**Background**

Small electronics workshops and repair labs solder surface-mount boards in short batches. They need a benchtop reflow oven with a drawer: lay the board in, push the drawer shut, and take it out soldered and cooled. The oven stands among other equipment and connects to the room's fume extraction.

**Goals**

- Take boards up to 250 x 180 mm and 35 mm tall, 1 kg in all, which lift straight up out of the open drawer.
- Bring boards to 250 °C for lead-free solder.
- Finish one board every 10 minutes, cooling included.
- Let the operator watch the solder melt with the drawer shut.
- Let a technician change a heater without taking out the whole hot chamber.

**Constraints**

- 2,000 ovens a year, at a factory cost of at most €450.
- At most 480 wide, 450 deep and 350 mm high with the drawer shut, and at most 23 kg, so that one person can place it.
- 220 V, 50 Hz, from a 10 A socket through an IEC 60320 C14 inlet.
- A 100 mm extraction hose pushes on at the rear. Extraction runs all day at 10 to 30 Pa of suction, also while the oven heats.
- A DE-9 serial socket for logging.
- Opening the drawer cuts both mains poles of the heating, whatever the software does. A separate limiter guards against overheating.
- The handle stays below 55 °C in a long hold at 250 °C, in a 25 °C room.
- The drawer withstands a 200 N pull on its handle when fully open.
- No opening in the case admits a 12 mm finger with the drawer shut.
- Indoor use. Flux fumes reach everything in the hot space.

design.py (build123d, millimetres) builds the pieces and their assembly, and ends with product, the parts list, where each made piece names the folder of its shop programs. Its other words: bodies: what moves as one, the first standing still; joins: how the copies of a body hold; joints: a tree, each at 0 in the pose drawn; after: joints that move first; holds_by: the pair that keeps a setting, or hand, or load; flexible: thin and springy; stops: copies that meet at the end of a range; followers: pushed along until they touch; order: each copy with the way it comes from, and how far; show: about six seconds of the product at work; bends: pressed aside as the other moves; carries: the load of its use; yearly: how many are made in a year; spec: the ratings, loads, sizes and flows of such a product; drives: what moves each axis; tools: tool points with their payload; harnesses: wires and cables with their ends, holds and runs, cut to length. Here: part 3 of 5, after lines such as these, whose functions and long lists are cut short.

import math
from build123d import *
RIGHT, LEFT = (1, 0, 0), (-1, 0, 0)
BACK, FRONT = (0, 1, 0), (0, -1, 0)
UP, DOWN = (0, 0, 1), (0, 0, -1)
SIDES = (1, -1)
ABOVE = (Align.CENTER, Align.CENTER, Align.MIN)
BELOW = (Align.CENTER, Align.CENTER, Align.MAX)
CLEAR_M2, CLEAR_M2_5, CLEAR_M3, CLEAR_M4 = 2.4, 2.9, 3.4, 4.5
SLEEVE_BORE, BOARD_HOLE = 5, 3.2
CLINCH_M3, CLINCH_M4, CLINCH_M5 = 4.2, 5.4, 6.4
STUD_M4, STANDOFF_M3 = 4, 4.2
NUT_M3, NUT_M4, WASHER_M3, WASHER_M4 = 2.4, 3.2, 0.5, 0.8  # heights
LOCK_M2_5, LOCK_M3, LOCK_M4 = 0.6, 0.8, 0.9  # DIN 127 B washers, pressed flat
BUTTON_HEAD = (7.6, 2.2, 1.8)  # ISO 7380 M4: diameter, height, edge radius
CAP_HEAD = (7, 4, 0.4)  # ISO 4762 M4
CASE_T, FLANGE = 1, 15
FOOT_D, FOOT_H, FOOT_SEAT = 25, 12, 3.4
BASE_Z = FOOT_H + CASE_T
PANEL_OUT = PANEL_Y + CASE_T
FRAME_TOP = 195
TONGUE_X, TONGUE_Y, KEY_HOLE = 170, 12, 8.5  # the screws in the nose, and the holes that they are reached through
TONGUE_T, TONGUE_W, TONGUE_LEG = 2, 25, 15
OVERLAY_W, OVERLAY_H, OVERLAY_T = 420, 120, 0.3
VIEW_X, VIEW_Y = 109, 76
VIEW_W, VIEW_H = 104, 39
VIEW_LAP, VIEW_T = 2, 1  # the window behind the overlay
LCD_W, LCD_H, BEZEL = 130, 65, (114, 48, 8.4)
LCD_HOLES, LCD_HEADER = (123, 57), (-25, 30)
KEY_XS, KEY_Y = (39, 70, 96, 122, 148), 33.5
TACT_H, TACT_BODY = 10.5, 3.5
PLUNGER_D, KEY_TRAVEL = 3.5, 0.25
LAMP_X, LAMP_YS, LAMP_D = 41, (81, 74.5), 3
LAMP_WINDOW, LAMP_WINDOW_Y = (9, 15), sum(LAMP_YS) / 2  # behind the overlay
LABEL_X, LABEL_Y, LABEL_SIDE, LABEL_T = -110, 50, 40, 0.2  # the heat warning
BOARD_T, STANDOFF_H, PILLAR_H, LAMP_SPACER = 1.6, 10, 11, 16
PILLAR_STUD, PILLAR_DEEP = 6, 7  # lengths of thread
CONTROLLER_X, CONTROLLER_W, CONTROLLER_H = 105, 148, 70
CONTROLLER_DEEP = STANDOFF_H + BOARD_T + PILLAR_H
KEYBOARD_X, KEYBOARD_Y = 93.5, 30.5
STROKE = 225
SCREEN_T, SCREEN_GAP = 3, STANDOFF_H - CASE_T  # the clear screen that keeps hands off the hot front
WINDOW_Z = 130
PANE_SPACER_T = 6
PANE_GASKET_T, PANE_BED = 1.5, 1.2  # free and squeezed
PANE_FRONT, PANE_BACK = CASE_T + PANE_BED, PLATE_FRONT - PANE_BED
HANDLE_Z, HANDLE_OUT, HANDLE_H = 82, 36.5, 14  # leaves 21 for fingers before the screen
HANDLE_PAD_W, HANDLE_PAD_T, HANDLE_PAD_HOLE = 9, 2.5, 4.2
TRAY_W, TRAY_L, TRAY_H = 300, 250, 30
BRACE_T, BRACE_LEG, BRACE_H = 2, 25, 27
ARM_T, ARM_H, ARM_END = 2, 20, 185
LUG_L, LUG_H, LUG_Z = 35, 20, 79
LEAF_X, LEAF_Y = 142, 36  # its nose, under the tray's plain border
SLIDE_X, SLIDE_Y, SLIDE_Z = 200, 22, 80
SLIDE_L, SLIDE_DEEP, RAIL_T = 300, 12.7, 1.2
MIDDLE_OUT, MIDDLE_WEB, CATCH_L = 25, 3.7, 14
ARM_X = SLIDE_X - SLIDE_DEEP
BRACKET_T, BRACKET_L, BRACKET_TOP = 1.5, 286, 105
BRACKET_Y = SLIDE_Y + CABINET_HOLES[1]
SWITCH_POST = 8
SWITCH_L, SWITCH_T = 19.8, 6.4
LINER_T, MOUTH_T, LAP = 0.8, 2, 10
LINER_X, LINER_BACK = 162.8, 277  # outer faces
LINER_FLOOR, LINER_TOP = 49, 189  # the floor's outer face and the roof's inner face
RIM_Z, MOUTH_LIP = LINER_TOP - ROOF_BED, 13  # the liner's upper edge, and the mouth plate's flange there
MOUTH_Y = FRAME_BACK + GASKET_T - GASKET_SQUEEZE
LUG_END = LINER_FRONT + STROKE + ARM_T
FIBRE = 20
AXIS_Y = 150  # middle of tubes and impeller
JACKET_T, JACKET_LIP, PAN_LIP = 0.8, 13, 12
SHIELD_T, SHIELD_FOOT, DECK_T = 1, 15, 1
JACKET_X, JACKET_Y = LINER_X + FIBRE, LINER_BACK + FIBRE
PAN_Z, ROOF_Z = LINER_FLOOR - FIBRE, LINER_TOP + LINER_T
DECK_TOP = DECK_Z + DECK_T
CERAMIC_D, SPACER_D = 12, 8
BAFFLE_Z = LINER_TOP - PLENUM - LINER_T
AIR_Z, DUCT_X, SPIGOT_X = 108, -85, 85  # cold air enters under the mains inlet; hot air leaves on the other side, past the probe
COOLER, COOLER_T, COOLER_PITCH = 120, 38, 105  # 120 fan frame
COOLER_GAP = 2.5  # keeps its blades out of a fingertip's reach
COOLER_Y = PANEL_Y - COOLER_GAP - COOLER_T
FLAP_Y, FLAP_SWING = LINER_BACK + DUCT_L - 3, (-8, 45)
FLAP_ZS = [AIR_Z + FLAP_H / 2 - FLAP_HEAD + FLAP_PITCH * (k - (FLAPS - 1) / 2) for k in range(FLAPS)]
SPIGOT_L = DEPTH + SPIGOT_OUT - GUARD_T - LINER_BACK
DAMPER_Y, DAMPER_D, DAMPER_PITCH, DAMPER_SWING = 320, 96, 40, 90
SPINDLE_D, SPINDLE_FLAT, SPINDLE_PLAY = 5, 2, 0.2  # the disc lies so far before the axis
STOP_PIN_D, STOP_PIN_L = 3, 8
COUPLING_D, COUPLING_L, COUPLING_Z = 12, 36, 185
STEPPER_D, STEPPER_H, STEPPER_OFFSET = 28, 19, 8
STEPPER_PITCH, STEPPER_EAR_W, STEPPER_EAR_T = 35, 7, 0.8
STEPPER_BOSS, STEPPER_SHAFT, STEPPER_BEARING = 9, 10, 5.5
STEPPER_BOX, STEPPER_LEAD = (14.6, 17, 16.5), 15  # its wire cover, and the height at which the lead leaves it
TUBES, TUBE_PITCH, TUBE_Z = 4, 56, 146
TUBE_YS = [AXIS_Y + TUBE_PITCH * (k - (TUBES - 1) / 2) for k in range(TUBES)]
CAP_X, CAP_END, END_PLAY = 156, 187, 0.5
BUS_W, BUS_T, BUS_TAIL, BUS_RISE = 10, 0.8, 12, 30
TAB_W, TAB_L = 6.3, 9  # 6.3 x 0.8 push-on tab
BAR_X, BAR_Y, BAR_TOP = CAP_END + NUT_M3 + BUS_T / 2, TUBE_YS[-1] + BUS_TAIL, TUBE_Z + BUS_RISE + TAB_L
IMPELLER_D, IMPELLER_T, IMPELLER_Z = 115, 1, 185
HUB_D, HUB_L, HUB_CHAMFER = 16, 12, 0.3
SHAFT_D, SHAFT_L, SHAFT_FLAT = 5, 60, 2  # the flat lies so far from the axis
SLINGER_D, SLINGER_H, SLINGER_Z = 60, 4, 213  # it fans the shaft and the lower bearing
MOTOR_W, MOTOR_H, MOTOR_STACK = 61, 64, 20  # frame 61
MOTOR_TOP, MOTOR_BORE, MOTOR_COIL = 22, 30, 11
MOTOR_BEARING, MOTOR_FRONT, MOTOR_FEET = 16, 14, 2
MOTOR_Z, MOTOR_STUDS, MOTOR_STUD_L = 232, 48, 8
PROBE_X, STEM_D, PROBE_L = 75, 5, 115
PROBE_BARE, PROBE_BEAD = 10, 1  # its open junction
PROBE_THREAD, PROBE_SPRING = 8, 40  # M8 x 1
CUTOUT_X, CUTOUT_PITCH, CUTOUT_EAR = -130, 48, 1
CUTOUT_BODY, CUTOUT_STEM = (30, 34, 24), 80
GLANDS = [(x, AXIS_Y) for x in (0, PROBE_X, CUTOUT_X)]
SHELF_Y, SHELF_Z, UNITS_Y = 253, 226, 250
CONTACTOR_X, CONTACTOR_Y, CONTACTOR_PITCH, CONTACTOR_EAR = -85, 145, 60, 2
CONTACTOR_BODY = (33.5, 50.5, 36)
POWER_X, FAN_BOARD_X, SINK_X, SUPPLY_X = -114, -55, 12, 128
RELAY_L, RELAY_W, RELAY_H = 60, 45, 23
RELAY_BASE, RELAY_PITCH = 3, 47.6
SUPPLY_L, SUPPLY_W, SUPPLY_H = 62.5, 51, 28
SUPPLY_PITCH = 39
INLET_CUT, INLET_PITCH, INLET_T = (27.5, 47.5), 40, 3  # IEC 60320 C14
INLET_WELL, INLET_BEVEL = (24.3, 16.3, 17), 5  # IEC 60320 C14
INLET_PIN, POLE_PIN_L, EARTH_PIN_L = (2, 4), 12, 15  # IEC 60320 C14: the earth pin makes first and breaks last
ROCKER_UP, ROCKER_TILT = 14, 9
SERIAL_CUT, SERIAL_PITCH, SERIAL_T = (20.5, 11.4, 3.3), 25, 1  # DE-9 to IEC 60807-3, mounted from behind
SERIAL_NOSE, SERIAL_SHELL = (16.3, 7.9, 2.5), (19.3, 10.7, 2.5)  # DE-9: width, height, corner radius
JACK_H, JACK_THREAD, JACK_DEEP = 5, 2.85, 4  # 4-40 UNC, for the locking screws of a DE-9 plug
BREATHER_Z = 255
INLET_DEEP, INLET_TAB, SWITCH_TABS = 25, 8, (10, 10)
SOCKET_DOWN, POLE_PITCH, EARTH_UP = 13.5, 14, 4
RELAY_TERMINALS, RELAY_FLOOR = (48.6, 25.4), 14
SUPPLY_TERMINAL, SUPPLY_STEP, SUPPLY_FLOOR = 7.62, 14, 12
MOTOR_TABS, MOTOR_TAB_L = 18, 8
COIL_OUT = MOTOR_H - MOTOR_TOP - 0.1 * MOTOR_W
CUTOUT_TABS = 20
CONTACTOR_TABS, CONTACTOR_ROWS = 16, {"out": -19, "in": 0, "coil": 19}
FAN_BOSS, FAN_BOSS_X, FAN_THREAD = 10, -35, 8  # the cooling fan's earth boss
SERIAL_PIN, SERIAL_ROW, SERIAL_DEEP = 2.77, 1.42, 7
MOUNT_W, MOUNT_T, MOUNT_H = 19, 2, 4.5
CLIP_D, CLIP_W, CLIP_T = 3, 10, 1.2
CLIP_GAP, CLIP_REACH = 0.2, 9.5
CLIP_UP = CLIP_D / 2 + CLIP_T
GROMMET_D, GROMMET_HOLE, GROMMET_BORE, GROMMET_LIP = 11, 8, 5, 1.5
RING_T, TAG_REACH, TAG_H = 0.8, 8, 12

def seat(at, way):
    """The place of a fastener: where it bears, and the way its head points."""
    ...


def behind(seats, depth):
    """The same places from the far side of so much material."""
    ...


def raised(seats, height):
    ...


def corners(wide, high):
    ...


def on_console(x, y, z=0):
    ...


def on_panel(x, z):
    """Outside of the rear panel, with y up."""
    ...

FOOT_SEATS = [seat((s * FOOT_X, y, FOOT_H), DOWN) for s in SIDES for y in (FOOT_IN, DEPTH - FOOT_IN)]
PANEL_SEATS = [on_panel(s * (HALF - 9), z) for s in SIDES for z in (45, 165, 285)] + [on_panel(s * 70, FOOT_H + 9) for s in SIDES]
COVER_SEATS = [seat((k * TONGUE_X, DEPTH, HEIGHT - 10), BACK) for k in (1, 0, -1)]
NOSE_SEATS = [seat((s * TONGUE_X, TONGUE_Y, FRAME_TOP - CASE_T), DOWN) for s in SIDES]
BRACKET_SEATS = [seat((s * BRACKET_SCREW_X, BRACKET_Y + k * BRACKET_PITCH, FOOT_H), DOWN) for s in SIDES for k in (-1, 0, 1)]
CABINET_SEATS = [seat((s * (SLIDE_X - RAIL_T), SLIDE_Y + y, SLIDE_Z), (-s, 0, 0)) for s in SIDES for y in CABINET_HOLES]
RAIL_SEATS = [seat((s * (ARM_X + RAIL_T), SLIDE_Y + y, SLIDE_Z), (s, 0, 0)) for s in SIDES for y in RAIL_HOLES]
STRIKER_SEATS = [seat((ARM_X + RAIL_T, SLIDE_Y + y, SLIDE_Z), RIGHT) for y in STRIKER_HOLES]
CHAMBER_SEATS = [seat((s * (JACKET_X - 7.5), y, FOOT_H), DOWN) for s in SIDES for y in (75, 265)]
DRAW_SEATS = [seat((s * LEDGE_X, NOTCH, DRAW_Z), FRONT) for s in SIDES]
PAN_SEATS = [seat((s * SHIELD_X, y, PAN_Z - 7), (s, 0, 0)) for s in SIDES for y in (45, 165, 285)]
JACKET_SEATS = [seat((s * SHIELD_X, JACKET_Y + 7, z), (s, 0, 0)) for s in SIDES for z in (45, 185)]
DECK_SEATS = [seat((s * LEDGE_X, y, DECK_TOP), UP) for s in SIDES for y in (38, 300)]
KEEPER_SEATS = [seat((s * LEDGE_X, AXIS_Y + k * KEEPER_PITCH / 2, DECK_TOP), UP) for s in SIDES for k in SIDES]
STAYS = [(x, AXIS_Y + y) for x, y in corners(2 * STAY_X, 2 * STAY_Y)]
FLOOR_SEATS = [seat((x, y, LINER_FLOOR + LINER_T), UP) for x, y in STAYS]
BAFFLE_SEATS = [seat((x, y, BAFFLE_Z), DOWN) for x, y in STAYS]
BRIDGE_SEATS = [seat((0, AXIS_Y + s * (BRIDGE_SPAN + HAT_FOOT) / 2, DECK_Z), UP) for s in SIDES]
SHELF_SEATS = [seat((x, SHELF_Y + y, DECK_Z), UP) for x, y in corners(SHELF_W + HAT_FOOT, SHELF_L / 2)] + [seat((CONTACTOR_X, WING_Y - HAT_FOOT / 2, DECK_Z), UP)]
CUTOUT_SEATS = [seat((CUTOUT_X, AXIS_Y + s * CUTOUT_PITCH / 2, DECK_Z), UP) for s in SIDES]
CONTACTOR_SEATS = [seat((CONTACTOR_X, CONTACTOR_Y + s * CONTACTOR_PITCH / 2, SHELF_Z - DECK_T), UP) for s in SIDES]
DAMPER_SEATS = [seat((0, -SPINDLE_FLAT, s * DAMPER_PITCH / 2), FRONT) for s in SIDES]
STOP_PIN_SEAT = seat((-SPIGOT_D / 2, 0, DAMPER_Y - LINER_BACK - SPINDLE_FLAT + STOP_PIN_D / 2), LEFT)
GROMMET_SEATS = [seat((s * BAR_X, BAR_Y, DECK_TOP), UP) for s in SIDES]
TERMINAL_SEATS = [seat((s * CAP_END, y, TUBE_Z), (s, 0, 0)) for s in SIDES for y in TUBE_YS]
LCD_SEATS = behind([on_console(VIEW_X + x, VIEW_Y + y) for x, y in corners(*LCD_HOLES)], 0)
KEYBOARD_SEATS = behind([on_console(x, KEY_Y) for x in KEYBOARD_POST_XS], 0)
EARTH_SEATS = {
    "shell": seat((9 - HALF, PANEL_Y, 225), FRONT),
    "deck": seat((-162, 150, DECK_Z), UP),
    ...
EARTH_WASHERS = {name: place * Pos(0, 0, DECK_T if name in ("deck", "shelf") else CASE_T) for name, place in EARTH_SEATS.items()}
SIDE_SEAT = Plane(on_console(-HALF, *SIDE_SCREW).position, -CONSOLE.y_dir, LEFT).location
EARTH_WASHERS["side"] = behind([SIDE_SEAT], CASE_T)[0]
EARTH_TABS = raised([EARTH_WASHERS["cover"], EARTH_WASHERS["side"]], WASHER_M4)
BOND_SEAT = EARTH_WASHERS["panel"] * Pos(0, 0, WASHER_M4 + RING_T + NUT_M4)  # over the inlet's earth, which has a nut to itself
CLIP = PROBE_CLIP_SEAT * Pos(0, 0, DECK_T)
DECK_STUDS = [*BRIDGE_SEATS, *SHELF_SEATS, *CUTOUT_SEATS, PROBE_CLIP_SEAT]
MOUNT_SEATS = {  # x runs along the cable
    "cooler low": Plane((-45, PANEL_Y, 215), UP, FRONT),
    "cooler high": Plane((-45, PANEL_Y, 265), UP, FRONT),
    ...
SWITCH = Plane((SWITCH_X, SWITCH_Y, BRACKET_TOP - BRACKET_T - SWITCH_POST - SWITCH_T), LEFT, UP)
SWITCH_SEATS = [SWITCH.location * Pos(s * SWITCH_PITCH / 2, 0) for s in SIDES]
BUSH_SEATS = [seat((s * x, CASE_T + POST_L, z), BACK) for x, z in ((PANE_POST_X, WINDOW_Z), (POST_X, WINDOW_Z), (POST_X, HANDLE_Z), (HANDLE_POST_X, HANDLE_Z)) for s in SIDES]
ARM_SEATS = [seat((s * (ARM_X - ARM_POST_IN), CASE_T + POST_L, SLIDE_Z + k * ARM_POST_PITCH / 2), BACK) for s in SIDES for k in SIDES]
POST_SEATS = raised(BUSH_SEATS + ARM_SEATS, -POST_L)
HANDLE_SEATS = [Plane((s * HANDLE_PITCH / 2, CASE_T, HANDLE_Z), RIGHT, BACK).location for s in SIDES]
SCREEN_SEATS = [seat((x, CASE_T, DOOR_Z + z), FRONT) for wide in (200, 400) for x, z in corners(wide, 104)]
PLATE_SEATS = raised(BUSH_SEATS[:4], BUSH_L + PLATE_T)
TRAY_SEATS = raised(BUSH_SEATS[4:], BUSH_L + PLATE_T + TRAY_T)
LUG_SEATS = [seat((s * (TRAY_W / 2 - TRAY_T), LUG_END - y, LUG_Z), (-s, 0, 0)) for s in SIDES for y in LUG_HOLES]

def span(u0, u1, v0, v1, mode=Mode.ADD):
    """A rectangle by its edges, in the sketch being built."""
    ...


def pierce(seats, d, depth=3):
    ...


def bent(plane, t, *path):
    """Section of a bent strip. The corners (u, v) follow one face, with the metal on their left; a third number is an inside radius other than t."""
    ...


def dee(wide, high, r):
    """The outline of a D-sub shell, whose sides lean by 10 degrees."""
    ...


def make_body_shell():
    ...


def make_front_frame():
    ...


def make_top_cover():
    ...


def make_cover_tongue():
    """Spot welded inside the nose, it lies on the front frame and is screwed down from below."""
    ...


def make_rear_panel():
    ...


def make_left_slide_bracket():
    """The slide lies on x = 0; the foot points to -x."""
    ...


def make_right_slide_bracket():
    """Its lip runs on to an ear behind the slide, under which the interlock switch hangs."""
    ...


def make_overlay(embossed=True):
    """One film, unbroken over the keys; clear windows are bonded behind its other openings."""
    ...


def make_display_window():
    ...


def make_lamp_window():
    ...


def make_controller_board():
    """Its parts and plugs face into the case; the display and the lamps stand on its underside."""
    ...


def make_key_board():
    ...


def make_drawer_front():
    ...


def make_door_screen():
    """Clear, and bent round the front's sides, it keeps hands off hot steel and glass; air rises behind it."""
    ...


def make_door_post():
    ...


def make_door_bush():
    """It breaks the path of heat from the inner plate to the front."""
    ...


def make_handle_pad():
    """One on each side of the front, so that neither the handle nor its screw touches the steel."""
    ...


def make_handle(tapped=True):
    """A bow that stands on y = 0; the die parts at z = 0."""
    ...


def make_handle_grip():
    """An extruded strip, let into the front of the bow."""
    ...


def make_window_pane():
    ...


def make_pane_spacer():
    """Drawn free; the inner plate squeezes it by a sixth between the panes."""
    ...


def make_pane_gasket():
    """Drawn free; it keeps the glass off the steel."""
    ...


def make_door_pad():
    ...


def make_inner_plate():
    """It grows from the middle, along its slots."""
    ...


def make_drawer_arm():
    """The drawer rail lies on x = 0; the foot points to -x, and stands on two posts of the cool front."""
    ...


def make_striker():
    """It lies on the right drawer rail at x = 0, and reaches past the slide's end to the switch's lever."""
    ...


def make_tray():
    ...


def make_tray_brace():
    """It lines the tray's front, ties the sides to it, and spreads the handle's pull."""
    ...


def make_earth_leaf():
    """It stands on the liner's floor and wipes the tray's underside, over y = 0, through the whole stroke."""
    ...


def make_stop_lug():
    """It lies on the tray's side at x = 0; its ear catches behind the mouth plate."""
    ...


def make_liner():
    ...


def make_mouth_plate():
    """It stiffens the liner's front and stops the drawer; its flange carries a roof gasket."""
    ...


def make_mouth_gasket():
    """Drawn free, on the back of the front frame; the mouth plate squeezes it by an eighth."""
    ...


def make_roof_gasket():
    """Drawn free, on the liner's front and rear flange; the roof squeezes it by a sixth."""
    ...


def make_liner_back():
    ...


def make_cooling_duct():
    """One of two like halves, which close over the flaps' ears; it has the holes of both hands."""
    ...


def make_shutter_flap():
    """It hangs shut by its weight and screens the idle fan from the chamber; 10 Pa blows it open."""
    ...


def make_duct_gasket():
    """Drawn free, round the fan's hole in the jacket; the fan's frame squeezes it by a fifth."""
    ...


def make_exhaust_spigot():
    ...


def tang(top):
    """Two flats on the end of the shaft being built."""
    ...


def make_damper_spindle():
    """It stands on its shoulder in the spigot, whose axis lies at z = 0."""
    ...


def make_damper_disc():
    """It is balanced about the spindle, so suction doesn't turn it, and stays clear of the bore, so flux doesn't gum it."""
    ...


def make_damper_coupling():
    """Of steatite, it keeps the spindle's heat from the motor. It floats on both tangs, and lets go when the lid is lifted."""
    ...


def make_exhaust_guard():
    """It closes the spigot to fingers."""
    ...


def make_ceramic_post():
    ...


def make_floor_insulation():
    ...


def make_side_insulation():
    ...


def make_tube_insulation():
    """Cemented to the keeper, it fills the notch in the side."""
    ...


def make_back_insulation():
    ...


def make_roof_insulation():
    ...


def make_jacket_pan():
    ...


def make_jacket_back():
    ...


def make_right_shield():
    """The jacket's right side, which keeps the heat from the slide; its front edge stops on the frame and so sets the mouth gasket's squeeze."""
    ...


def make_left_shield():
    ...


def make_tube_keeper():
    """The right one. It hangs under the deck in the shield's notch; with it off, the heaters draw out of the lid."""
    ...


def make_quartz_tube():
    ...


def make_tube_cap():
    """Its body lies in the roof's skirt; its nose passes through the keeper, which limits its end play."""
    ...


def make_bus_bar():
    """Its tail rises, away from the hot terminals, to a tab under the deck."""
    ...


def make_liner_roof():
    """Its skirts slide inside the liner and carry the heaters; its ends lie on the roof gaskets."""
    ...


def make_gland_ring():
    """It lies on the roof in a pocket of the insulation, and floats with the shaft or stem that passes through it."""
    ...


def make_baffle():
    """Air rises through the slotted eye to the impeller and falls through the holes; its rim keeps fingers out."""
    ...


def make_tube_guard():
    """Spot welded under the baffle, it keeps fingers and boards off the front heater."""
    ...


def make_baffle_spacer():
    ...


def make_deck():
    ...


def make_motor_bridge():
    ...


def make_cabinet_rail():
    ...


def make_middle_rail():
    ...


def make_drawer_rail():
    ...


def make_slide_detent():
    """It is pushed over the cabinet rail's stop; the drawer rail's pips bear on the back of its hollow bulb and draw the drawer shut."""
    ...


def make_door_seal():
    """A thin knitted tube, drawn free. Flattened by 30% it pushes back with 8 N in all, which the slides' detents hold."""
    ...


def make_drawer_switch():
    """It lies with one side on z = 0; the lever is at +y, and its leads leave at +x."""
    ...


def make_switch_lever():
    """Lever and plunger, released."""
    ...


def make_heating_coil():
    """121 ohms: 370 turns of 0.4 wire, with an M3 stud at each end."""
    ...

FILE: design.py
def make_motor_coil():
    with BuildPart() as coil:
        with Locations((0, -COIL_OUT, -MOTOR_FEET - MOTOR_STACK / 2)):
            Box(0.57 * MOTOR_W, 0.2 * MOTOR_W + 2 * MOTOR_COIL, MOTOR_STACK + 2 * MOTOR_COIL)
            fillet(coil.edges().filter_by(Axis.X), 5)
            Box(MOTOR_W, 0.2 * MOTOR_W, MOTOR_STACK, mode=Mode.SUBTRACT)
            with Locations(*[(s * MOTOR_TABS / 2, 0, -MOTOR_STACK / 2 - MOTOR_COIL) for s in SIDES]):
                Box(TAB_W, 0.8, MOTOR_TAB_L, align=BELOW)
    return coil.part


def make_motor_rotor():
    with BuildPart() as rotor:
        with Locations((0, 0, -MOTOR_FEET - MOTOR_STACK / 2)):
            Cylinder(MOTOR_BORE / 2 - 0.3, MOTOR_STACK + 3)
            Cylinder(4.5, MOTOR_STACK + 2 * MOTOR_FEET + 9.6)  # thrust washers
        with Locations((0, 0, SHAFT_L)):
            Cylinder(SHAFT_D / 2, SHAFT_L + MOTOR_STACK + MOTOR_FRONT + 6, align=BELOW)
            with Locations((0, SHAFT_FLAT)):
                Box(SHAFT_D, SHAFT_D, HUB_L, align=(Align.CENTER, Align.MIN, Align.MAX), mode=Mode.SUBTRACT)
    return rotor.part


def make_heat_slinger():
    with BuildPart() as slinger:
        Cylinder(SHAFT_D, SLINGER_H, align=ABOVE)
        Cylinder(SLINGER_D / 2, 0.8, align=ABOVE)
        with PolarLocations(SLINGER_D / 3, 8):
            Box(0.3 * SLINGER_D, 0.8, SLINGER_H, align=ABOVE)
        Hole(SHAFT_D / 2 - 0.02)  # press fit
    return slinger.part


def make_damper_motor():
    """Can, gears and wire cover; the ears seat on z = 0 and the shaft points to +z."""
    with BuildPart() as motor:
        with Locations((0, -STEPPER_OFFSET)):
            Cylinder(STEPPER_D / 2, STEPPER_H, align=BELOW)
        fillet(motor.edges().group_by(Axis.Z)[0], 0.8)
        with BuildSketch():
            with Locations((0, -STEPPER_OFFSET)):
                SlotCenterToCenter(STEPPER_PITCH, STEPPER_EAR_W)
                with GridLocations(STEPPER_PITCH, 0, 2, 1):
                    Circle(2.1, mode=Mode.SUBTRACT)
        extrude(amount=-STEPPER_EAR_T)
        with Locations((0, -STEPPER_OFFSET, 1 - STEPPER_H)):
            Box(*STEPPER_BOX, align=(Align.CENTER, Align.MAX, Align.MIN))
        Cylinder(STEPPER_BOSS / 2, 1.5, align=ABOVE)
        Hole(SPINDLE_D / 2 + 0.05, STEPPER_BEARING + 0.5)
    return motor.part


def make_damper_motor_shaft():
    with BuildPart() as shaft:
        with Locations((0, 0, STEPPER_SHAFT)):
            Cylinder(SPINDLE_D / 2, STEPPER_SHAFT + STEPPER_BEARING, align=BELOW)
        tang(STEPPER_SHAFT)
    return shaft.part


def make_fan_frame(size, deep, pitch):
    """Air leaves through the struts at z = 0."""
    with BuildPart() as frame:
        with BuildSketch(Plane.XY, Plane.XY.offset(deep - 4)):
            RectangleRounded(size, size, (size - pitch) * 0.4)
        extrude(amount=4)
        Cylinder(size / 2 - 0.2, deep, align=ABOVE)
        Hole(0.48 * size)
        Cylinder(0.25 * size, 3, align=ABOVE)
        with PolarLocations(0.36 * size, 3, start_angle=90):
            Box(0.25 * size, 4, 3, align=ABOVE)
        with Locations(*corners(pitch, pitch)):
            Cylinder(4, deep, align=ABOVE)
            Hole(2.15)
        Cylinder(1.5, deep - 4, align=ABOVE)  # its bearing post
    return frame.part


def make_cooling_fan_frame():
    """A tapped boss on its top takes the earth lead."""
    plain = make_fan_frame(COOLER, COOLER_T, COOLER_PITCH)
    with BuildPart() as frame:
        add(plain)
        with Locations(Plane((-FAN_BOSS_X, COOLER / 2, COOLER_T / 2), RIGHT, BACK)):
            Box(FAN_BOSS, COOLER_T, FAN_BOSS, align=BELOW)
            Hole(2, FAN_THREAD)  # M4
    return frame.part


def make_fan_rotor(size, deep, blades):
    low, high, tip = 3.3, deep - 0.7, 0.465 * size
    with BuildPart() as blade:
        for r, lean in ((0.2 * size, 48), (tip + 2, 30)):
            c, s = math.cos(math.radians(lean)), math.sin(math.radians(lean))
            half = 0.42 * (high - low) / s
            with BuildSketch(Plane((r, 0, (low + high) / 2), (0, c, s), RIGHT)):
                with BuildLine():
                    ThreePointArc((-half, 0), (0, half * 0.14 + 1.2), (half, 0))
                    ThreePointArc((half, 0), (0, half * 0.14), (-half, 0))
                make_face()
        loft()
        Cylinder(tip, high, align=ABOVE, mode=Mode.INTERSECT)
    with BuildPart() as rotor:
        with Locations((0, 0, low)):
            Cylinder(0.25 * size, high - low, align=ABOVE)
        fillet(rotor.edges().group_by(Axis.Z)[-1], 0.5)
        with PolarLocations(0, blades):
            add(blade.part)
        Hole(1.53, deep - 3.8)
    return rotor.part


def make_probe():
    """The fitting's shoulder lies on z = 0; the bare junction stands clear of the sheath."""
    with BuildPart() as probe:
        Cylinder(STEM_D / 2, PROBE_L - PROBE_BARE, align=BELOW)
        chamfer(probe.edges().group_by(Axis.Z)[0], 1.5)
        Cylinder(PROBE_BEAD / 3, PROBE_L, align=BELOW)
        with Locations((0, 0, -PROBE_L)):
            Sphere(PROBE_BEAD / 2)
        Cylinder(PROBE_THREAD / 2, 8, align=BELOW)
        with BuildSketch():
            RegularPolygon(5, 6, major_radius=False)
        extrude(amount=4)
        Cylinder(2.2, PROBE_SPRING, align=ABOVE)  # the cable's spring
    return probe.part


def make_cutout():
    """Its switch head stands on the deck at z = 0; only the stem reaches into the heat."""
    with BuildPart() as cutout:
        with BuildSketch():
            SlotCenterToCenter(CUTOUT_PITCH, 12, rotation=90)
            with GridLocations(0, CUTOUT_PITCH, 1, 2):
                Circle(CLEAR_M4 / 2, mode=Mode.SUBTRACT)
        extrude(amount=CUTOUT_EAR)
        Box(*CUTOUT_BODY, align=ABOVE)
        Cylinder(STEM_D / 2, CUTOUT_STEM, align=BELOW)
        with Locations((0, 0, CUTOUT_BODY[2])):
            with GridLocations(CUTOUT_TABS, 0, 2, 1):
                Box(0.8, TAB_W, TAB_L, align=ABOVE)
            with Locations((0, -CUTOUT_BODY[1] / 3)):
                Cylinder(2.5, 5, align=ABOVE)  # reset button
    return cutout.part


def make_contactor():
    """A two-pole power relay with a flange; its six tabs are on top."""
    with BuildPart() as contactor:
        with BuildSketch():
            SlotCenterToCenter(CONTACTOR_PITCH, 10, rotation=90)
            with GridLocations(0, CONTACTOR_PITCH, 1, 2):
                Circle(CLEAR_M4 / 2, mode=Mode.SUBTRACT)
        extrude(amount=CONTACTOR_EAR)
        Box(*CONTACTOR_BODY, align=ABOVE)
        with Locations(*[(s * CONTACTOR_TABS / 2, y, CONTACTOR_BODY[2]) for s in SIDES for y in CONTACTOR_ROWS.values()]):
            Box(0.8, TAB_W, TAB_L, align=ABOVE)
    return contactor.part


def make_relay():
    """Mains terminals at -x, control terminals at +x."""
    terminals = [(x, y, RELAY_FLOOR) for x, y in corners(*RELAY_TERMINALS)]
    with BuildPart() as relay:
        with BuildSketch():
            RectangleRounded(RELAY_L, RELAY_W, 2)
        extrude(amount=RELAY_H)
        with BuildSketch(Plane.XY.offset(RELAY_BASE)):
            with GridLocations(RELAY_PITCH + 10, 0, 2, 1):
                SlotCenterToCenter(10, 10)
        extrude(amount=RELAY_H, mode=Mode.SUBTRACT)
        with Locations(*terminals):
            Box(12, 11, RELAY_H, align=ABOVE, mode=Mode.SUBTRACT)
            Cylinder(4, 3.8, align=ABOVE)
        with GridLocations(RELAY_PITCH, 0, 2, 1):
            Hole(CLEAR_M4 / 2)
    return relay.part

def make_supply():
    """Five screw terminals at +x."""
    with BuildPart() as supply:
        Box(SUPPLY_L, SUPPLY_W, SUPPLY_H, align=ABOVE)
        with Locations(((SUPPLY_L - SUPPLY_STEP) / 2, 0, SUPPLY_FLOOR)):
            Box(SUPPLY_STEP, SUPPLY_W, SUPPLY_H, align=ABOVE, mode=Mode.SUBTRACT)
            with GridLocations(0, SUPPLY_TERMINAL, 1, 6):
                Box(SUPPLY_STEP, 1.2, 8, align=ABOVE)
            with GridLocations(0, SUPPLY_TERMINAL, 1, 5):
                Cylinder(2.7, 3, align=ABOVE)
        with Locations((-7, 0, SUPPLY_H)), GridLocations(10, 10, 4, 4):
            Hole(2.5, 1)
        with GridLocations(SUPPLY_PITCH, 0, 2, 1):
            Hole(1.5, 4)
    return supply.part


def make_inlet():
    """IEC 60320 C14 with fuse drawer and switch; the flange's back lies on z = 0."""
    socket, deep, (wide, high, well) = -SOCKET_DOWN, INLET_DEEP, INLET_WELL
    pins = [*[(s * POLE_PITCH / 2, socket - EARTH_UP / 2) for s in SIDES], (0, socket + EARTH_UP / 2)]
    with BuildPart() as inlet:
        with BuildSketch():
            RectangleRounded(31, 51.5, 2)
            SlotCenterToCenter(INLET_PITCH, 10)
            with GridLocations(INLET_PITCH, 0, 2, 1):
                Circle(CLEAR_M3 / 2, mode=Mode.SUBTRACT)
        extrude(amount=INLET_T)
        with BuildSketch():
            RectangleRounded(INLET_CUT[0] - 0.4, INLET_CUT[1] - 0.4, 2.3)
        extrude(amount=-deep)
        with BuildSketch(Plane.XY.offset(INLET_T)) as opening:
            with Locations((0, socket)):
                Rectangle(wide, high)
            chamfer(opening.vertices().group_by(Axis.Y)[-1], INLET_BEVEL)
        extrude(amount=-well, mode=Mode.SUBTRACT)
        for at, length in zip(pins, (POLE_PIN_L, POLE_PIN_L, EARTH_PIN_L)):
            with Locations((*at, INLET_T - well)):
                Box(*INLET_PIN, length, align=ABOVE)
        with Locations(*[(x, y, -deep) for x, y in pins], *[(x, ROCKER_UP + y, -deep) for x, y in corners(*SWITCH_TABS)]):
            Box(0.8, 4.8, INLET_TAB, align=BELOW)
        with Locations((0, ROCKER_UP, INLET_T)):  # the rocker's well
            Box(19.2, 13, 18, mode=Mode.SUBTRACT)
        with BuildSketch(Plane.XY.offset(INLET_T)):  # the fuse drawer's edge
            Rectangle(24, 8)
            Rectangle(23, 7, mode=Mode.SUBTRACT)
        extrude(amount=-1.5, mode=Mode.SUBTRACT)
    return inlet.part


def make_rocker():
    with BuildPart() as rocker:
        with BuildSketch(Plane.XZ):
            Polygon((-8.2, -3), (8.2, -3), (8.8, 3.2), (0, 1.8), (-8.8, 3.2), align=None)
        extrude(amount=6.4, both=True)
    return rocker.part


def make_serial_socket():
    """DE-9; the flange's back lies on z = 0."""
    nose, shell = dee(*SERIAL_NOSE), dee(*SERIAL_SHELL)
    with BuildPart() as socket:
        with BuildSketch():
            RectangleRounded(31, 12.5, 1)
            with GridLocations(SERIAL_PITCH, 0, 2, 1):
                Circle(1.55, mode=Mode.SUBTRACT)
        extrude(amount=SERIAL_T)
        extrude(nose, SERIAL_DEEP, dir=UP)
        extrude(shell, SERIAL_DEEP, dir=DOWN)
        for count, y in ((5, SERIAL_ROW), (4, -SERIAL_ROW)):
            with Locations((0, y, SERIAL_DEEP)), GridLocations(SERIAL_PIN, 0, count, 1):
                Hole(0.55, 5)
    return socket.part


def make_display():
    """Board and bezel; the board's face lies on z = 0."""
    with BuildPart() as display:
        Box(LCD_W, LCD_H, BOARD_T, align=BELOW)
        Box(*BEZEL, align=ABOVE)
        with Locations((0, 0, BEZEL[2])):
            Box(VIEW_W + 2, VIEW_H + 2, 3, align=BELOW, mode=Mode.SUBTRACT)
        with Locations((*LCD_HEADER, -BOARD_T)):  # 20-way header
            Box(50.8, 2.5, 2.4, align=BELOW)
        with Locations(*corners(*LCD_HOLES)):
            Hole(BOARD_HOLE / 2)
    return display.part


def make_display_glass():
    with BuildPart() as glass:
        Box(VIEW_W + 2, VIEW_H + 2, 3, align=BELOW)
    return glass.part


def make_key_switch():
    with BuildPart() as switch:
        Box(6, 6, TACT_BODY, align=ABOVE)
        pierce([Pos(0, 0, TACT_BODY)], PLUNGER_D + 0.1, 2 + KEY_TRAVEL)
    return switch.part


def make_key_plunger():
    with BuildPart() as plunger:
        Cylinder(PLUNGER_D / 2, TACT_H - TACT_BODY + 2, align=BELOW)
    return plunger.part


def make_lamp():
    """A 3 mm lamp on its spacer."""
    with BuildPart() as lamp:
        Cylinder(LAMP_D / 2, CONTROLLER_DEEP - VIEW_T - 0.5, align=ABOVE)
        fillet(lamp.edges().group_by(Axis.Z)[-1], 1.4)
        Cylinder(2, LAMP_SPACER, align=ABOVE)
    return lamp.part


def make_heat_label():
    """Its openings stand for the black print: heat that rises from a surface."""
    with BuildPart() as label:
        with BuildSketch() as sign:
            Polygon((-LABEL_SIDE / 2, 0), (LABEL_SIDE / 2, 0), (0, LABEL_SIDE * math.sqrt(3) / 2), align=None)
            fillet(sign.vertices(), 2)
            span(-9, 9, 4.5, 6.5, Mode.SUBTRACT)
            with Locations((0, 13)), GridLocations(5, 0, 3, 1):
                SlotOverall(9, 1.6, rotation=90, mode=Mode.SUBTRACT)
        extrude(amount=LABEL_T)
    return label.part


def make_foot():
    with BuildPart() as foot:
        Cone(FOOT_D / 2, FOOT_D / 2 - 2, FOOT_H, align=ABOVE)
        fillet(foot.edges().group_by(Axis.Z)[-1], 1.3)
        with Locations((0, 0, FOOT_H)):
            CounterBoreHole(2.65, 5.5, FOOT_H - FOOT_SEAT)
    return foot.part


def make_tie_mount():
    """The cable lies along x, and the tie passes under the bridge."""
    with BuildPart() as mount:
        with BuildSketch():
            RectangleRounded(MOUNT_W, MOUNT_W, 2)
        extrude(amount=MOUNT_T)
        with BuildSketch(Plane.XZ):
            span(-4, 4, MOUNT_T, MOUNT_H)
            span(-2, 2, MOUNT_T, MOUNT_H - 1, Mode.SUBTRACT)
        extrude(amount=2.5, both=True)
    return mount.part


def make_cable_clip():
    """Its screw stands on the origin, and the wire runs along y."""
    r, bend, upper, end = (CLIP_D + CLIP_T) / 2, 1 + CLIP_T / 2, 1.5 * CLIP_T + CLIP_GAP, CLIP_W / 2
    fall = math.degrees(math.asin((CLIP_UP - upper - bend) / (r + bend)))
    neck = (r + bend) * math.cos(math.radians(fall)) - CLIP_REACH
    with BuildPart() as clip:
        with BuildLine(Plane.XZ) as band:
            Line((end, CLIP_T / 2), (-CLIP_REACH, CLIP_T / 2))
            CenterArc((-CLIP_REACH, CLIP_UP), r, -90, -270 - fall)
            CenterArc((neck, upper + bend), bend, 180 - fall, 90 + fall)
            Line((neck, upper), (end, upper))
        with BuildSketch(Plane((end, 0, CLIP_T / 2), BACK, LEFT)):
            Rectangle(CLIP_W, CLIP_T)
        sweep(path=band.line)
        Hole(2.2)
        fillet(clip.edges().filter_by(Axis.Z).group_by(Axis.X)[-1], 4)
    return clip.part


def make_grommet():
    """The deck's top lies on z = 0."""
    with BuildPart() as grommet:
        with Locations((0, 0, GROMMET_LIP / 2), (0, 0, -DECK_T - GROMMET_LIP / 2)):
            Cylinder(GROMMET_D / 2, GROMMET_LIP)
        fillet(grommet.edges(), GROMMET_LIP / 3)
        Cylinder(GROMMET_HOLE / 2, DECK_T, align=BELOW)
        Hole(GROMMET_BORE / 2)
    return grommet.part


def make_earth_tab():
    """It ends in a 6.3 x 0.8 tab."""
    with BuildPart() as tab:
        extrude(bent(Plane.XZ, RING_T, (0, 0), (TAG_REACH + RING_T / 2, 0), (TAG_REACH + RING_T / 2, TAG_H)), TAB_W / 2, both=True)
        Cylinder(4.5, RING_T, align=ABOVE)
        Hole(2.15)
    return tab.part


# Fasteners

def make_screw(d, length, head=None):
    """ISO 7045 pan head, unless another head is given as (diameter, height, edge radius)."""
    wide, high, edge = head or {2: (4, 1.6, 0.9), 2.5: (5, 2.1, 1.2), 3: (5.6, 2.4, 1.4), 3.5: (6.6, 2.9, 1.6), 4: (8, 3.1, 1.8), 5: (9.5, 3.7, 2.2)}[d]
    with BuildPart() as screw:
        Cylinder(wide / 2, high, align=ABOVE)
        fillet(screw.edges().group_by(Axis.Z)[-1], edge)
        Cylinder(d / 2, length, align=BELOW)
        with BuildSketch(Plane.XY.offset(high)):
            if head:
                RegularPolygon(1.25, 6, major_radius=False)
            else:
                Rectangle(d, d / 4)
                Rectangle(d / 4, d)
        extrude(amount=-0.6 * high, mode=Mode.SUBTRACT)
    return screw.part


def make_set_screw(length):
    with BuildPart() as screw:
        Cylinder(2, length, align=BELOW)
        with BuildSketch():
            RegularPolygon(1, 6, major_radius=False)
        extrude(amount=-2, mode=Mode.SUBTRACT)
    return screw.part


def make_nut(d, flats, high, pilot=0):
    with BuildPart() as nut:
        with BuildSketch():
            RegularPolygon(flats / 2, 6, major_radius=False)
        extrude(amount=high)
        if pilot:
            Cylinder(pilot / 2, 0.55, align=BELOW)
        Hole(d / 2)
    return nut.part


def make_clinch_nut(d):
    body, high, shank = {3: (6.3, 1.5, CLINCH_M3), 4: (7.9, 2, CLINCH_M4), 5: (8.7, 2, CLINCH_M5)}[d]
    with BuildPart() as nut:
        Cylinder(body / 2, high, align=ABOVE)
        Cylinder(shank / 2, 0.9, align=BELOW)
        Hole(d / 2)
    return nut.part


def make_pin(d, length):
    with BuildPart() as pin:
        Cylinder(d / 2, length, align=ABOVE)
    return pin.part


def make_ring(outer, bore, high):
    with BuildPart() as ring:
        Cylinder(outer / 2, high, align=ABOVE)
        Hole(bore / 2)
    return ring.part


def make_lock_washer(outer, band, high):
    with BuildPart() as washer:
        Cylinder(outer / 2, high, align=ABOVE)
        Hole(outer / 2 - band)
        with Locations(Pos(outer / 2, 0, high / 2) * Rot(30, 0, 0)):  # the split
            Box(outer / 2, 0.3, 4 * high, mode=Mode.SUBTRACT)
    return washer.part


def make_pillar(high, bore, deep):
    """A hexagon with an M3 stud below and a tapped hole above."""
    with BuildPart() as pillar:
        with BuildSketch():
            RegularPolygon(2.5, 6, major_radius=False)
        extrude(amount=high)
        Cylinder(1.5, PILLAR_STUD, align=BELOW)
        pierce([Pos(0, 0, high)], bore, deep)
    return pillar.part


if __name__ == "__main__":
    out = Pos(0, -STROKE, 0)
    slides = [Pos(s * SLIDE_X, SLIDE_Y, SLIDE_Z) * Rot(0, 90 - 90 * s, 0) for s in SIDES]
    tubes = [seat((0, y, TUBE_Z), RIGHT) for y in TUBE_YS]
    motor = Plane((0, AXIS_Y, MOTOR_Z), BACK, DOWN).location
    hub = Pos(0, AXIS_Y, IMPELLER_Z - IMPELLER_T)
    cooler = on_panel(DUCT_X, AIR_Z) * Pos(0, 0, COOLER_Y - PANEL_OUT)
    breather = behind([on_panel(SINK_X, BREATHER_Z)], CASE_T)[0]
    duct = Pos(DUCT_X, LINER_BACK, AIR_Z)
    exhaust, damper = Pos(SPIGOT_X, LINER_BACK, AIR_Z) * Rot(-90, 0, 0), Pos(SPIGOT_X, DAMPER_Y, AIR_Z)
    stepper = Plane((SPIGOT_X, DAMPER_Y, SHELF_Z), LEFT, DOWN).location
    door_faces = PLATE_SEATS + raised(TRAY_SEATS, BRACE_T)
    unit_feet = raised(CUTOUT_SEATS, DECK_T + CUTOUT_EAR) + raised(CONTACTOR_SEATS, DECK_T + CONTACTOR_EAR)
    panes = [Plane((0, y, WINDOW_Z), RIGHT, inward).location for y, inward in ((PANE_FRONT, BACK), (PANE_BACK, FRONT))]
    floor_ends, baffle_ends = behind(FLOOR_SEATS, LINER_T + FIBRE + JACKET_T), behind(BAFFLE_SEATS, DECK_TOP - BAFFLE_Z)
    bridge_feet, shelf_feet, bar_faces = raised(BRIDGE_SEATS, DECK_T + BRACKET_T), raised(SHELF_SEATS, 2 * DECK_T), raised(TERMINAL_SEATS, NUT_M3 + BUS_T)

    tongue, foot, bush, handle_pad = make_cover_tongue(), make_foot(), make_door_bush(), make_handle_pad()
    post, arm, lug = make_door_post(), make_drawer_arm(), make_stop_lug()
    duct_half, flap, roof_gasket, gland = make_cooling_duct(), make_shutter_flap(), make_roof_gasket(), make_gland_ring()
    tube_insulation, keeper, grommet = make_tube_insulation(), make_tube_keeper(), make_grommet()
    pane, pane_gasket = make_window_pane(), make_pane_gasket()
    cabinet_rail, middle_rail, drawer_rail, detent = make_cabinet_rail(), make_middle_rail(), make_drawer_rail(), make_slide_detent()
    ceramic_post, side_insulation, spacer = make_ceramic_post(), make_side_insulation(), make_baffle_spacer()
    tube, cap, coil, bus_bar = make_quartz_tube(), make_tube_cap(), make_heating_coil(), make_bus_bar()
    key_switch, plunger, lamp = make_key_switch(), make_key_plunger(), make_lamp()
    pillar, jack_post = make_pillar(PILLAR_H, 3, PILLAR_DEEP), make_pillar(JACK_H, JACK_THREAD, JACK_DEEP)
    m2x5, m2x10, m2_5x6, m5x8, tapping = make_screw(2, 5), make_screw(2, 10), make_screw(2.5, 6), make_screw(5, 8), make_screw(3.5, 9.5)
    m3x4, m3x6, m3x8 = (make_screw(3, length) for length in (4, 6, 8))
    m4x6, m4x8, m4x10, m4x12, m4x16, m4x20, m4x25, m4x30, m4x45 = (make_screw(4, length) for length in (6, 8, 10, 12, 16, 20, 25, 30, 45))
    button4, button5 = (make_screw(4, length, BUTTON_HEAD) for length in (4, 5))
    socket6, socket50 = (make_screw(4, length, CAP_HEAD) for length in (6, 50))
    nut3, nut4, switch_post = make_nut(3, 5.5, NUT_M3), make_nut(4, 7, NUT_M4), make_nut(2, 4, SWITCH_POST)
    washer, lock3, lock4 = make_ring(9, 4.3, WASHER_M4), make_lock_washer(6.2, 1.3, LOCK_M3), make_lock_washer(7.6, 1.5, LOCK_M4)
    washer3, lock2_5, clinch3 = make_ring(7, 3.2, WASHER_M3), make_lock_washer(5.1, 1, LOCK_M2_5), make_clinch_nut(3)
    clinch4, clinch5, stud, earth_stud, earth_tab = make_clinch_nut(4), make_clinch_nut(5), make_pin(4, 10), make_pin(4, 15), make_earth_tab()
    standoff, fan_spacer, tie_mount = make_ring(STANDOFF_M3, 3, STANDOFF_H), make_ring(SPACER_D, 4.3, COOLER_GAP), make_tie_mount()

    assembly = Compound(children=[
        Location() * make_body_shell(),  # Body shell-1
        Location() * make_front_frame(),  # Front frame-1
        Location() * make_top_cover(),  # Top cover-1
        *[Pos(s * TONGUE_X, 0, FRAME_TOP) * tongue for s in SIDES],  # Cover tongue
        *[place * clinch4 for place in behind(NOSE_SEATS, CASE_T + TONGUE_T)],  # Nose nut
        *[place * socket6 for place in NOSE_SEATS],  # Nose screw
        Location() * make_rear_panel(),  # Rear panel-1
        *[place * clinch4 for place in behind(PANEL_SEATS, 2 * CASE_T)],  # Panel nut
        *[place * m4x8 for place in PANEL_SEATS],  # Panel screw
        *[place * clinch4 for place in behind(COVER_SEATS, 2 * CASE_T)],  # Cover nut
        *[place * m4x8 for place in COVER_SEATS],  # Cover screw
        *[place * foot for place in FOOT_SEATS],  # Foot
        *[place * clinch5 for place in behind(FOOT_SEATS, CASE_T)],  # Foot nut
        *[place * m5x8 for place in raised(FOOT_SEATS, FOOT_SEAT)],  # Foot screw
        *[place * earth_stud for place in EARTH_SEATS.values()],  # Earth stud
        SIDE_SEAT * m4x10,  # Earth screw-1
        *[place * washer for place in EARTH_WASHERS.values()],  # Earth washer
        *[place * nut4 for place in raised(EARTH_WASHERS.values(), WASHER_M4 + RING_T)],  # Earth nut
        BOND_SEAT * Pos(0, 0, 2 * RING_T) * lock4,  # Bonding lock washer-1
        BOND_SEAT * Pos(0, 0, 2 * RING_T + LOCK_M4) * nut4,  # Bonding nut-1
        *[place * earth_tab for place in EARTH_TABS],  # Earth tab
        *[place.location * tie_mount for place in MOUNT_SEATS.values()],  # Tie mount
        CLIP * make_cable_clip(),  # Cable clip-1
        CLIP * Pos(0, 0, 2 * CLIP_T + CLIP_GAP) * nut4,  # Clip nut-1

        on_console(0, 0) * make_overlay(),  # Overlay-1
        on_console(LABEL_X, LABEL_Y, OVERLAY_T) * make_heat_label(),  # Heat label-1
        on_console(VIEW_X, VIEW_Y, -VIEW_T) * make_display_window(),  # Display window-1
        on_console(LAMP_X, LAMP_WINDOW_Y, -VIEW_T) * make_lamp_window(),  # Lamp window-1
        *[place * standoff for place in LCD_SEATS + KEYBOARD_SEATS],  # Console standoff
        on_console(KEYBOARD_X, KEYBOARD_Y, -STANDOFF_H - BOARD_T) * make_key_board(),  # Key board-1
        *[on_console(x, KEY_Y, -STANDOFF_H) * key_switch for x in KEY_XS],  # Key switch
        *[on_console(x, KEY_Y, TACT_H - STANDOFF_H) * plunger for x in KEY_XS],  # Key plunger
        *[place * m3x6 for place in raised(KEYBOARD_SEATS, STANDOFF_H + BOARD_T)],  # Key board screw
        on_console(VIEW_X, VIEW_Y, -STANDOFF_H) * make_display(),  # Display-1
        on_console(VIEW_X, VIEW_Y, BEZEL[2] - STANDOFF_H) * make_display_glass(),  # Display glass-1
        *[place * pillar for place in raised(LCD_SEATS, STANDOFF_H + BOARD_T)],  # Pillar
        on_console(CONTROLLER_X, VIEW_Y, -CONTROLLER_DEEP) * Rot(0, 180, 0) * make_controller_board(),  # Controller board-1
        on_console(LAMP_X, LAMP_YS[0], -CONTROLLER_DEEP) * lamp,  # Power lamp-1
        on_console(LAMP_X, LAMP_YS[1], -CONTROLLER_DEEP) * lamp,  # Heat lamp-1
        *[place * m3x6 for place in raised(LCD_SEATS, CONTROLLER_DEEP + BOARD_T)],  # Controller screw

        Pos(SLIDE_X, BRACKET_Y, BASE_Z) * make_right_slide_bracket(),  # Right slide bracket-1
        Pos(-SLIDE_X, BRACKET_Y, BASE_Z) * Rot(0, 0, 180) * make_left_slide_bracket(),  # Left slide bracket-1
        *[place * clinch4 for place in behind(BRACKET_SEATS, CASE_T + BRACKET_T)],  # Bracket nut
        *[place * m4x6 for place in BRACKET_SEATS],  # Bracket screw
        *[place * clinch4 for place in behind(CABINET_SEATS, RAIL_T + BRACKET_T)],  # Slide nut
        *[place * button5 for place in CABINET_SEATS],  # Slide screw
        *[place * cabinet_rail for place in slides],  # Cabinet rail
        *[place * detent for place in slides],  # Slide detent
        *[Pos(0, -MIDDLE_OUT, 0) * place * middle_rail for place in slides],  # Middle rail
        *[out * place * drawer_rail for place in slides],  # Drawer rail
        *[out * place * button4 for place in RAIL_SEATS],  # Rail screw
        out * Pos(ARM_X, 0, SLIDE_Z) * make_striker(),  # Striker-1
        *[out * place * button4 for place in STRIKER_SEATS],  # Striker screw
        *[place * switch_post for place in raised(SWITCH_SEATS, SWITCH_T)],  # Switch post
        *[place * m2x5 for place in raised(SWITCH_SEATS, SWITCH_T + SWITCH_POST + BRACKET_T)],  # Switch post screw
        SWITCH.location * make_drawer_switch(),  # Drawer switch-1
        SWITCH.location * make_switch_lever(),  # Switch lever-1
        *[place * m2x10 for place in behind(SWITCH_SEATS, 0)],  # Switch screw

        out * make_drawer_front(),  # Drawer front-1
        *[out * place * standoff for place in SCREEN_SEATS],  # Screen standoff
        out * make_door_screen(),  # Door screen-1
        *[out * place * m3x8 for place in raised(SCREEN_SEATS, STANDOFF_H + SCREEN_T)],  # Screen screw
        *[out * place * post for place in POST_SEATS],  # Door post
        *[out * place * bush for place in BUSH_SEATS],  # Door bush
        *[out * place * handle_pad for place in behind(HANDLE_SEATS, CASE_T) + HANDLE_SEATS],  # Handle pad
        out * Pos(0, -HANDLE_PAD_T, HANDLE_Z) * make_handle(),  # Handle-1
        out * Pos(0, -HANDLE_PAD_T, HANDLE_Z) * make_handle_grip(),  # Handle grip-1
        out * make_door_pad(),  # Door pad-1
        *[out * place * pane_gasket for place in raised(panes, -PANE_BED)],  # Pane gasket
        *[out * place * pane for place in panes],  # Window pane
        out * Pos(0, (PANE_FRONT + PANE_BACK + PANE_SPACER_T) / 2, WINDOW_Z) * Rot(90, 0, 0) * make_pane_spacer(),  # Pane spacer-1
        out * make_inner_plate(),  # Inner plate-1
        *[out * Pos(s * ARM_X, 0, SLIDE_Z) * Rot(0, 90 - 90 * s, 0) * arm for s in SIDES],  # Drawer arm
        *[out * place * m4x8 for place in raised(ARM_SEATS, ARM_T + LOCK_M4)],  # Arm screw
        *[out * place * lock4 for place in raised(ARM_SEATS, ARM_T)],  # Arm lock washer
        out * make_door_seal(),  # Door seal-1
        out * make_tray(),  # Tray-1
        out * make_tray_brace(),  # Tray brace-1
        *[out * place * washer for place in door_faces],  # Door washer
        *[out * place * lock4 for place in raised(door_faces, WASHER_M4)],  # Door lock washer
        *[out * place * m4x16 for place in raised(door_faces[:4], WASHER_M4 + LOCK_M4)],  # Door screw
        *[out * place * m4x20 for place in raised(door_faces[4:], WASHER_M4 + LOCK_M4)],  # Tray screw
        *[out * place * m4x12 for place in raised(HANDLE_SEATS, HANDLE_PAD_T)],  # Handle screw
        *[out * Pos(s * TRAY_W / 2, LUG_END, LUG_Z) * Rot(0, 90 - 90 * s, 0) * lug for s in SIDES],  # Stop lug
        *[out * place * washer for place in LUG_SEATS],  # Lug washer
        *[out * place * lock4 for place in raised(LUG_SEATS, WASHER_M4)],  # Lug lock washer
        *[out * place * socket6 for place in raised(LUG_SEATS, WASHER_M4 + LOCK_M4)],  # Lug screw

        Location() * make_liner(),  # Liner-1
        Pos(LEAF_X, LEAF_Y, LINER_FLOOR + LINER_T) * make_earth_leaf(),  # Earth leaf-1
        Location() * make_liner_back(),  # Liner back-1
        Location() * make_mouth_plate(),  # Mouth plate-1
        Location() * make_mouth_gasket(),  # Mouth gasket-1
        *[Pos(0, y - LAP / 2, RIM_Z) * roof_gasket for y in (MOUTH_Y + MOUTH_LIP, LINER_BACK)],  # Roof gasket
        *[duct * Rot(0, 90 - 90 * s, 0) * duct_half for s in SIDES],  # Cooling duct
        *[Pos(DUCT_X, FLAP_Y, z) * flap for z in FLAP_ZS],  # Shutter flap
        Pos(DUCT_X, JACKET_Y + JACKET_T, AIR_Z) * Rot(-90, 0, 0) * make_duct_gasket(),  # Duct gasket-1
        exhaust * make_exhaust_spigot(),  # Exhaust spigot-1
        exhaust * Pos(0, 0, SPIGOT_L) * make_exhaust_guard(),  # Exhaust guard-1
        exhaust * STOP_PIN_SEAT * Pos(0, 0, -STOP_PIN_L) * make_pin(STOP_PIN_D, STOP_PIN_L),  # Damper stop-1
        damper * make_damper_spindle(),  # Damper spindle-1
        damper * make_damper_disc(),  # Damper disc-1
        *[damper * place * lock2_5 for place in raised(DAMPER_SEATS, LINER_T)],  # Damper lock washer
        *[damper * place * m2_5x6 for place in raised(DAMPER_SEATS, LINER_T + LOCK_M2_5)],  # Damper screw
        Pos(SPIGOT_X, DAMPER_Y, COUPLING_Z) * make_damper_coupling(),  # Damper coupling-1
        *[Pos(x, y, z) * ceramic_post for z in (PAN_Z, ROOF_Z) for x, y in STAYS],  # Ceramic post
        *[place * m4x30 for place in FLOOR_SEATS],  # Floor screw
        *[place * lock4 for place in floor_ends],  # Floor lock washer
        *[place * nut4 for place in raised(floor_ends, LOCK_M4)],  # Floor nut
        Location() * make_floor_insulation(),  # Floor insulation-1
        *[Pos(s * (LINER_X + FIBRE / 2), 0, 0) * side_insulation for s in SIDES],  # Side insulation
        Location() * make_back_insulation(),  # Back insulation-1
        Location() * make_jacket_pan(),  # Jacket pan-1
        Location() * make_jacket_back(),  # Jacket back-1
        Location() * make_right_shield(),  # Right shield-1
        Location() * make_left_shield(),  # Left shield-1
        *[place * tapping for place in PAN_SEATS],  # Pan screw
        *[place * tapping for place in JACKET_SEATS],  # Jacket screw

        *[place * clinch4 for place in behind(CHAMBER_SEATS, CASE_T + SHIELD_T)],  # Chamber nut
        *[place * washer for place in CHAMBER_SEATS],  # Chamber washer
        *[place * m4x8 for place in raised(CHAMBER_SEATS, WASHER_M4)],  # Chamber screw
        *[place * clinch4 for place in behind(DRAW_SEATS, CASE_T + SHIELD_T)],  # Draw nut
        *[place * m4x8 for place in DRAW_SEATS],  # Draw screw
        *[Pos(s * (LINER_X + FIBRE / 2), 0, 0) * tube_insulation for s in SIDES],  # Tube insulation
        *[Pos(0, AXIS_Y - s * AXIS_Y, 0) * Rot(0, 0, 90 - 90 * s) * keeper for s in SIDES],  # Tube keeper
        *[place * clinch4 for place in behind(KEEPER_SEATS, DECK_T + SHIELD_T)],  # Keeper nut
        *[place * m4x8 for place in KEEPER_SEATS],  # Keeper screw
        *[place * tube for place in tubes],  # Quartz tube
        *[place * coil for place in tubes],  # Heating coil
        *[place * cap for place in raised(TERMINAL_SEATS, CAP_X - CAP_END)],  # Tube cap
        *[place * nut3 for place in TERMINAL_SEATS],  # Cap nut
        *[Pos(s * BAR_X, AXIS_Y, TUBE_Z) * bus_bar for s in SIDES],  # Bus bar
        *[place * grommet for place in GROMMET_SEATS],  # Grommet
        *[place * lock3 for place in bar_faces],  # Terminal lock washer
        *[place * nut3 for place in raised(bar_faces, LOCK_M3)],  # Terminal nut

        Location() * make_liner_roof(),  # Liner roof-1
        Location() * make_roof_insulation(),  # Roof insulation-1
        Location() * make_deck(),  # Deck-1
        *[place * clinch4 for place in behind(DECK_SEATS, DECK_T + SHIELD_T)],  # Deck nut
        *[place * m4x8 for place in DECK_SEATS],  # Deck screw
        *[Pos(x, y, ROOF_Z) * gland for x, y in GLANDS],  # Gland ring
        Location() * make_tube_guard(),  # Tube guard-1
        Pos(0, AXIS_Y, BAFFLE_Z) * make_baffle(),  # Baffle-1
        *[place * spacer for place in behind(BAFFLE_SEATS, LINER_T)],  # Baffle spacer
        *[place * socket50 for place in BAFFLE_SEATS],  # Baffle screw
        *[place * lock4 for place in baffle_ends],  # Baffle lock washer
        *[place * nut4 for place in raised(baffle_ends, LOCK_M4)],  # Baffle nut
        *[place * stud for place in DECK_STUDS],  # Deck stud
        Location() * make_motor_bridge(),  # Motor bridge-1
        *[place * lock4 for place in bridge_feet],  # Bridge lock washer
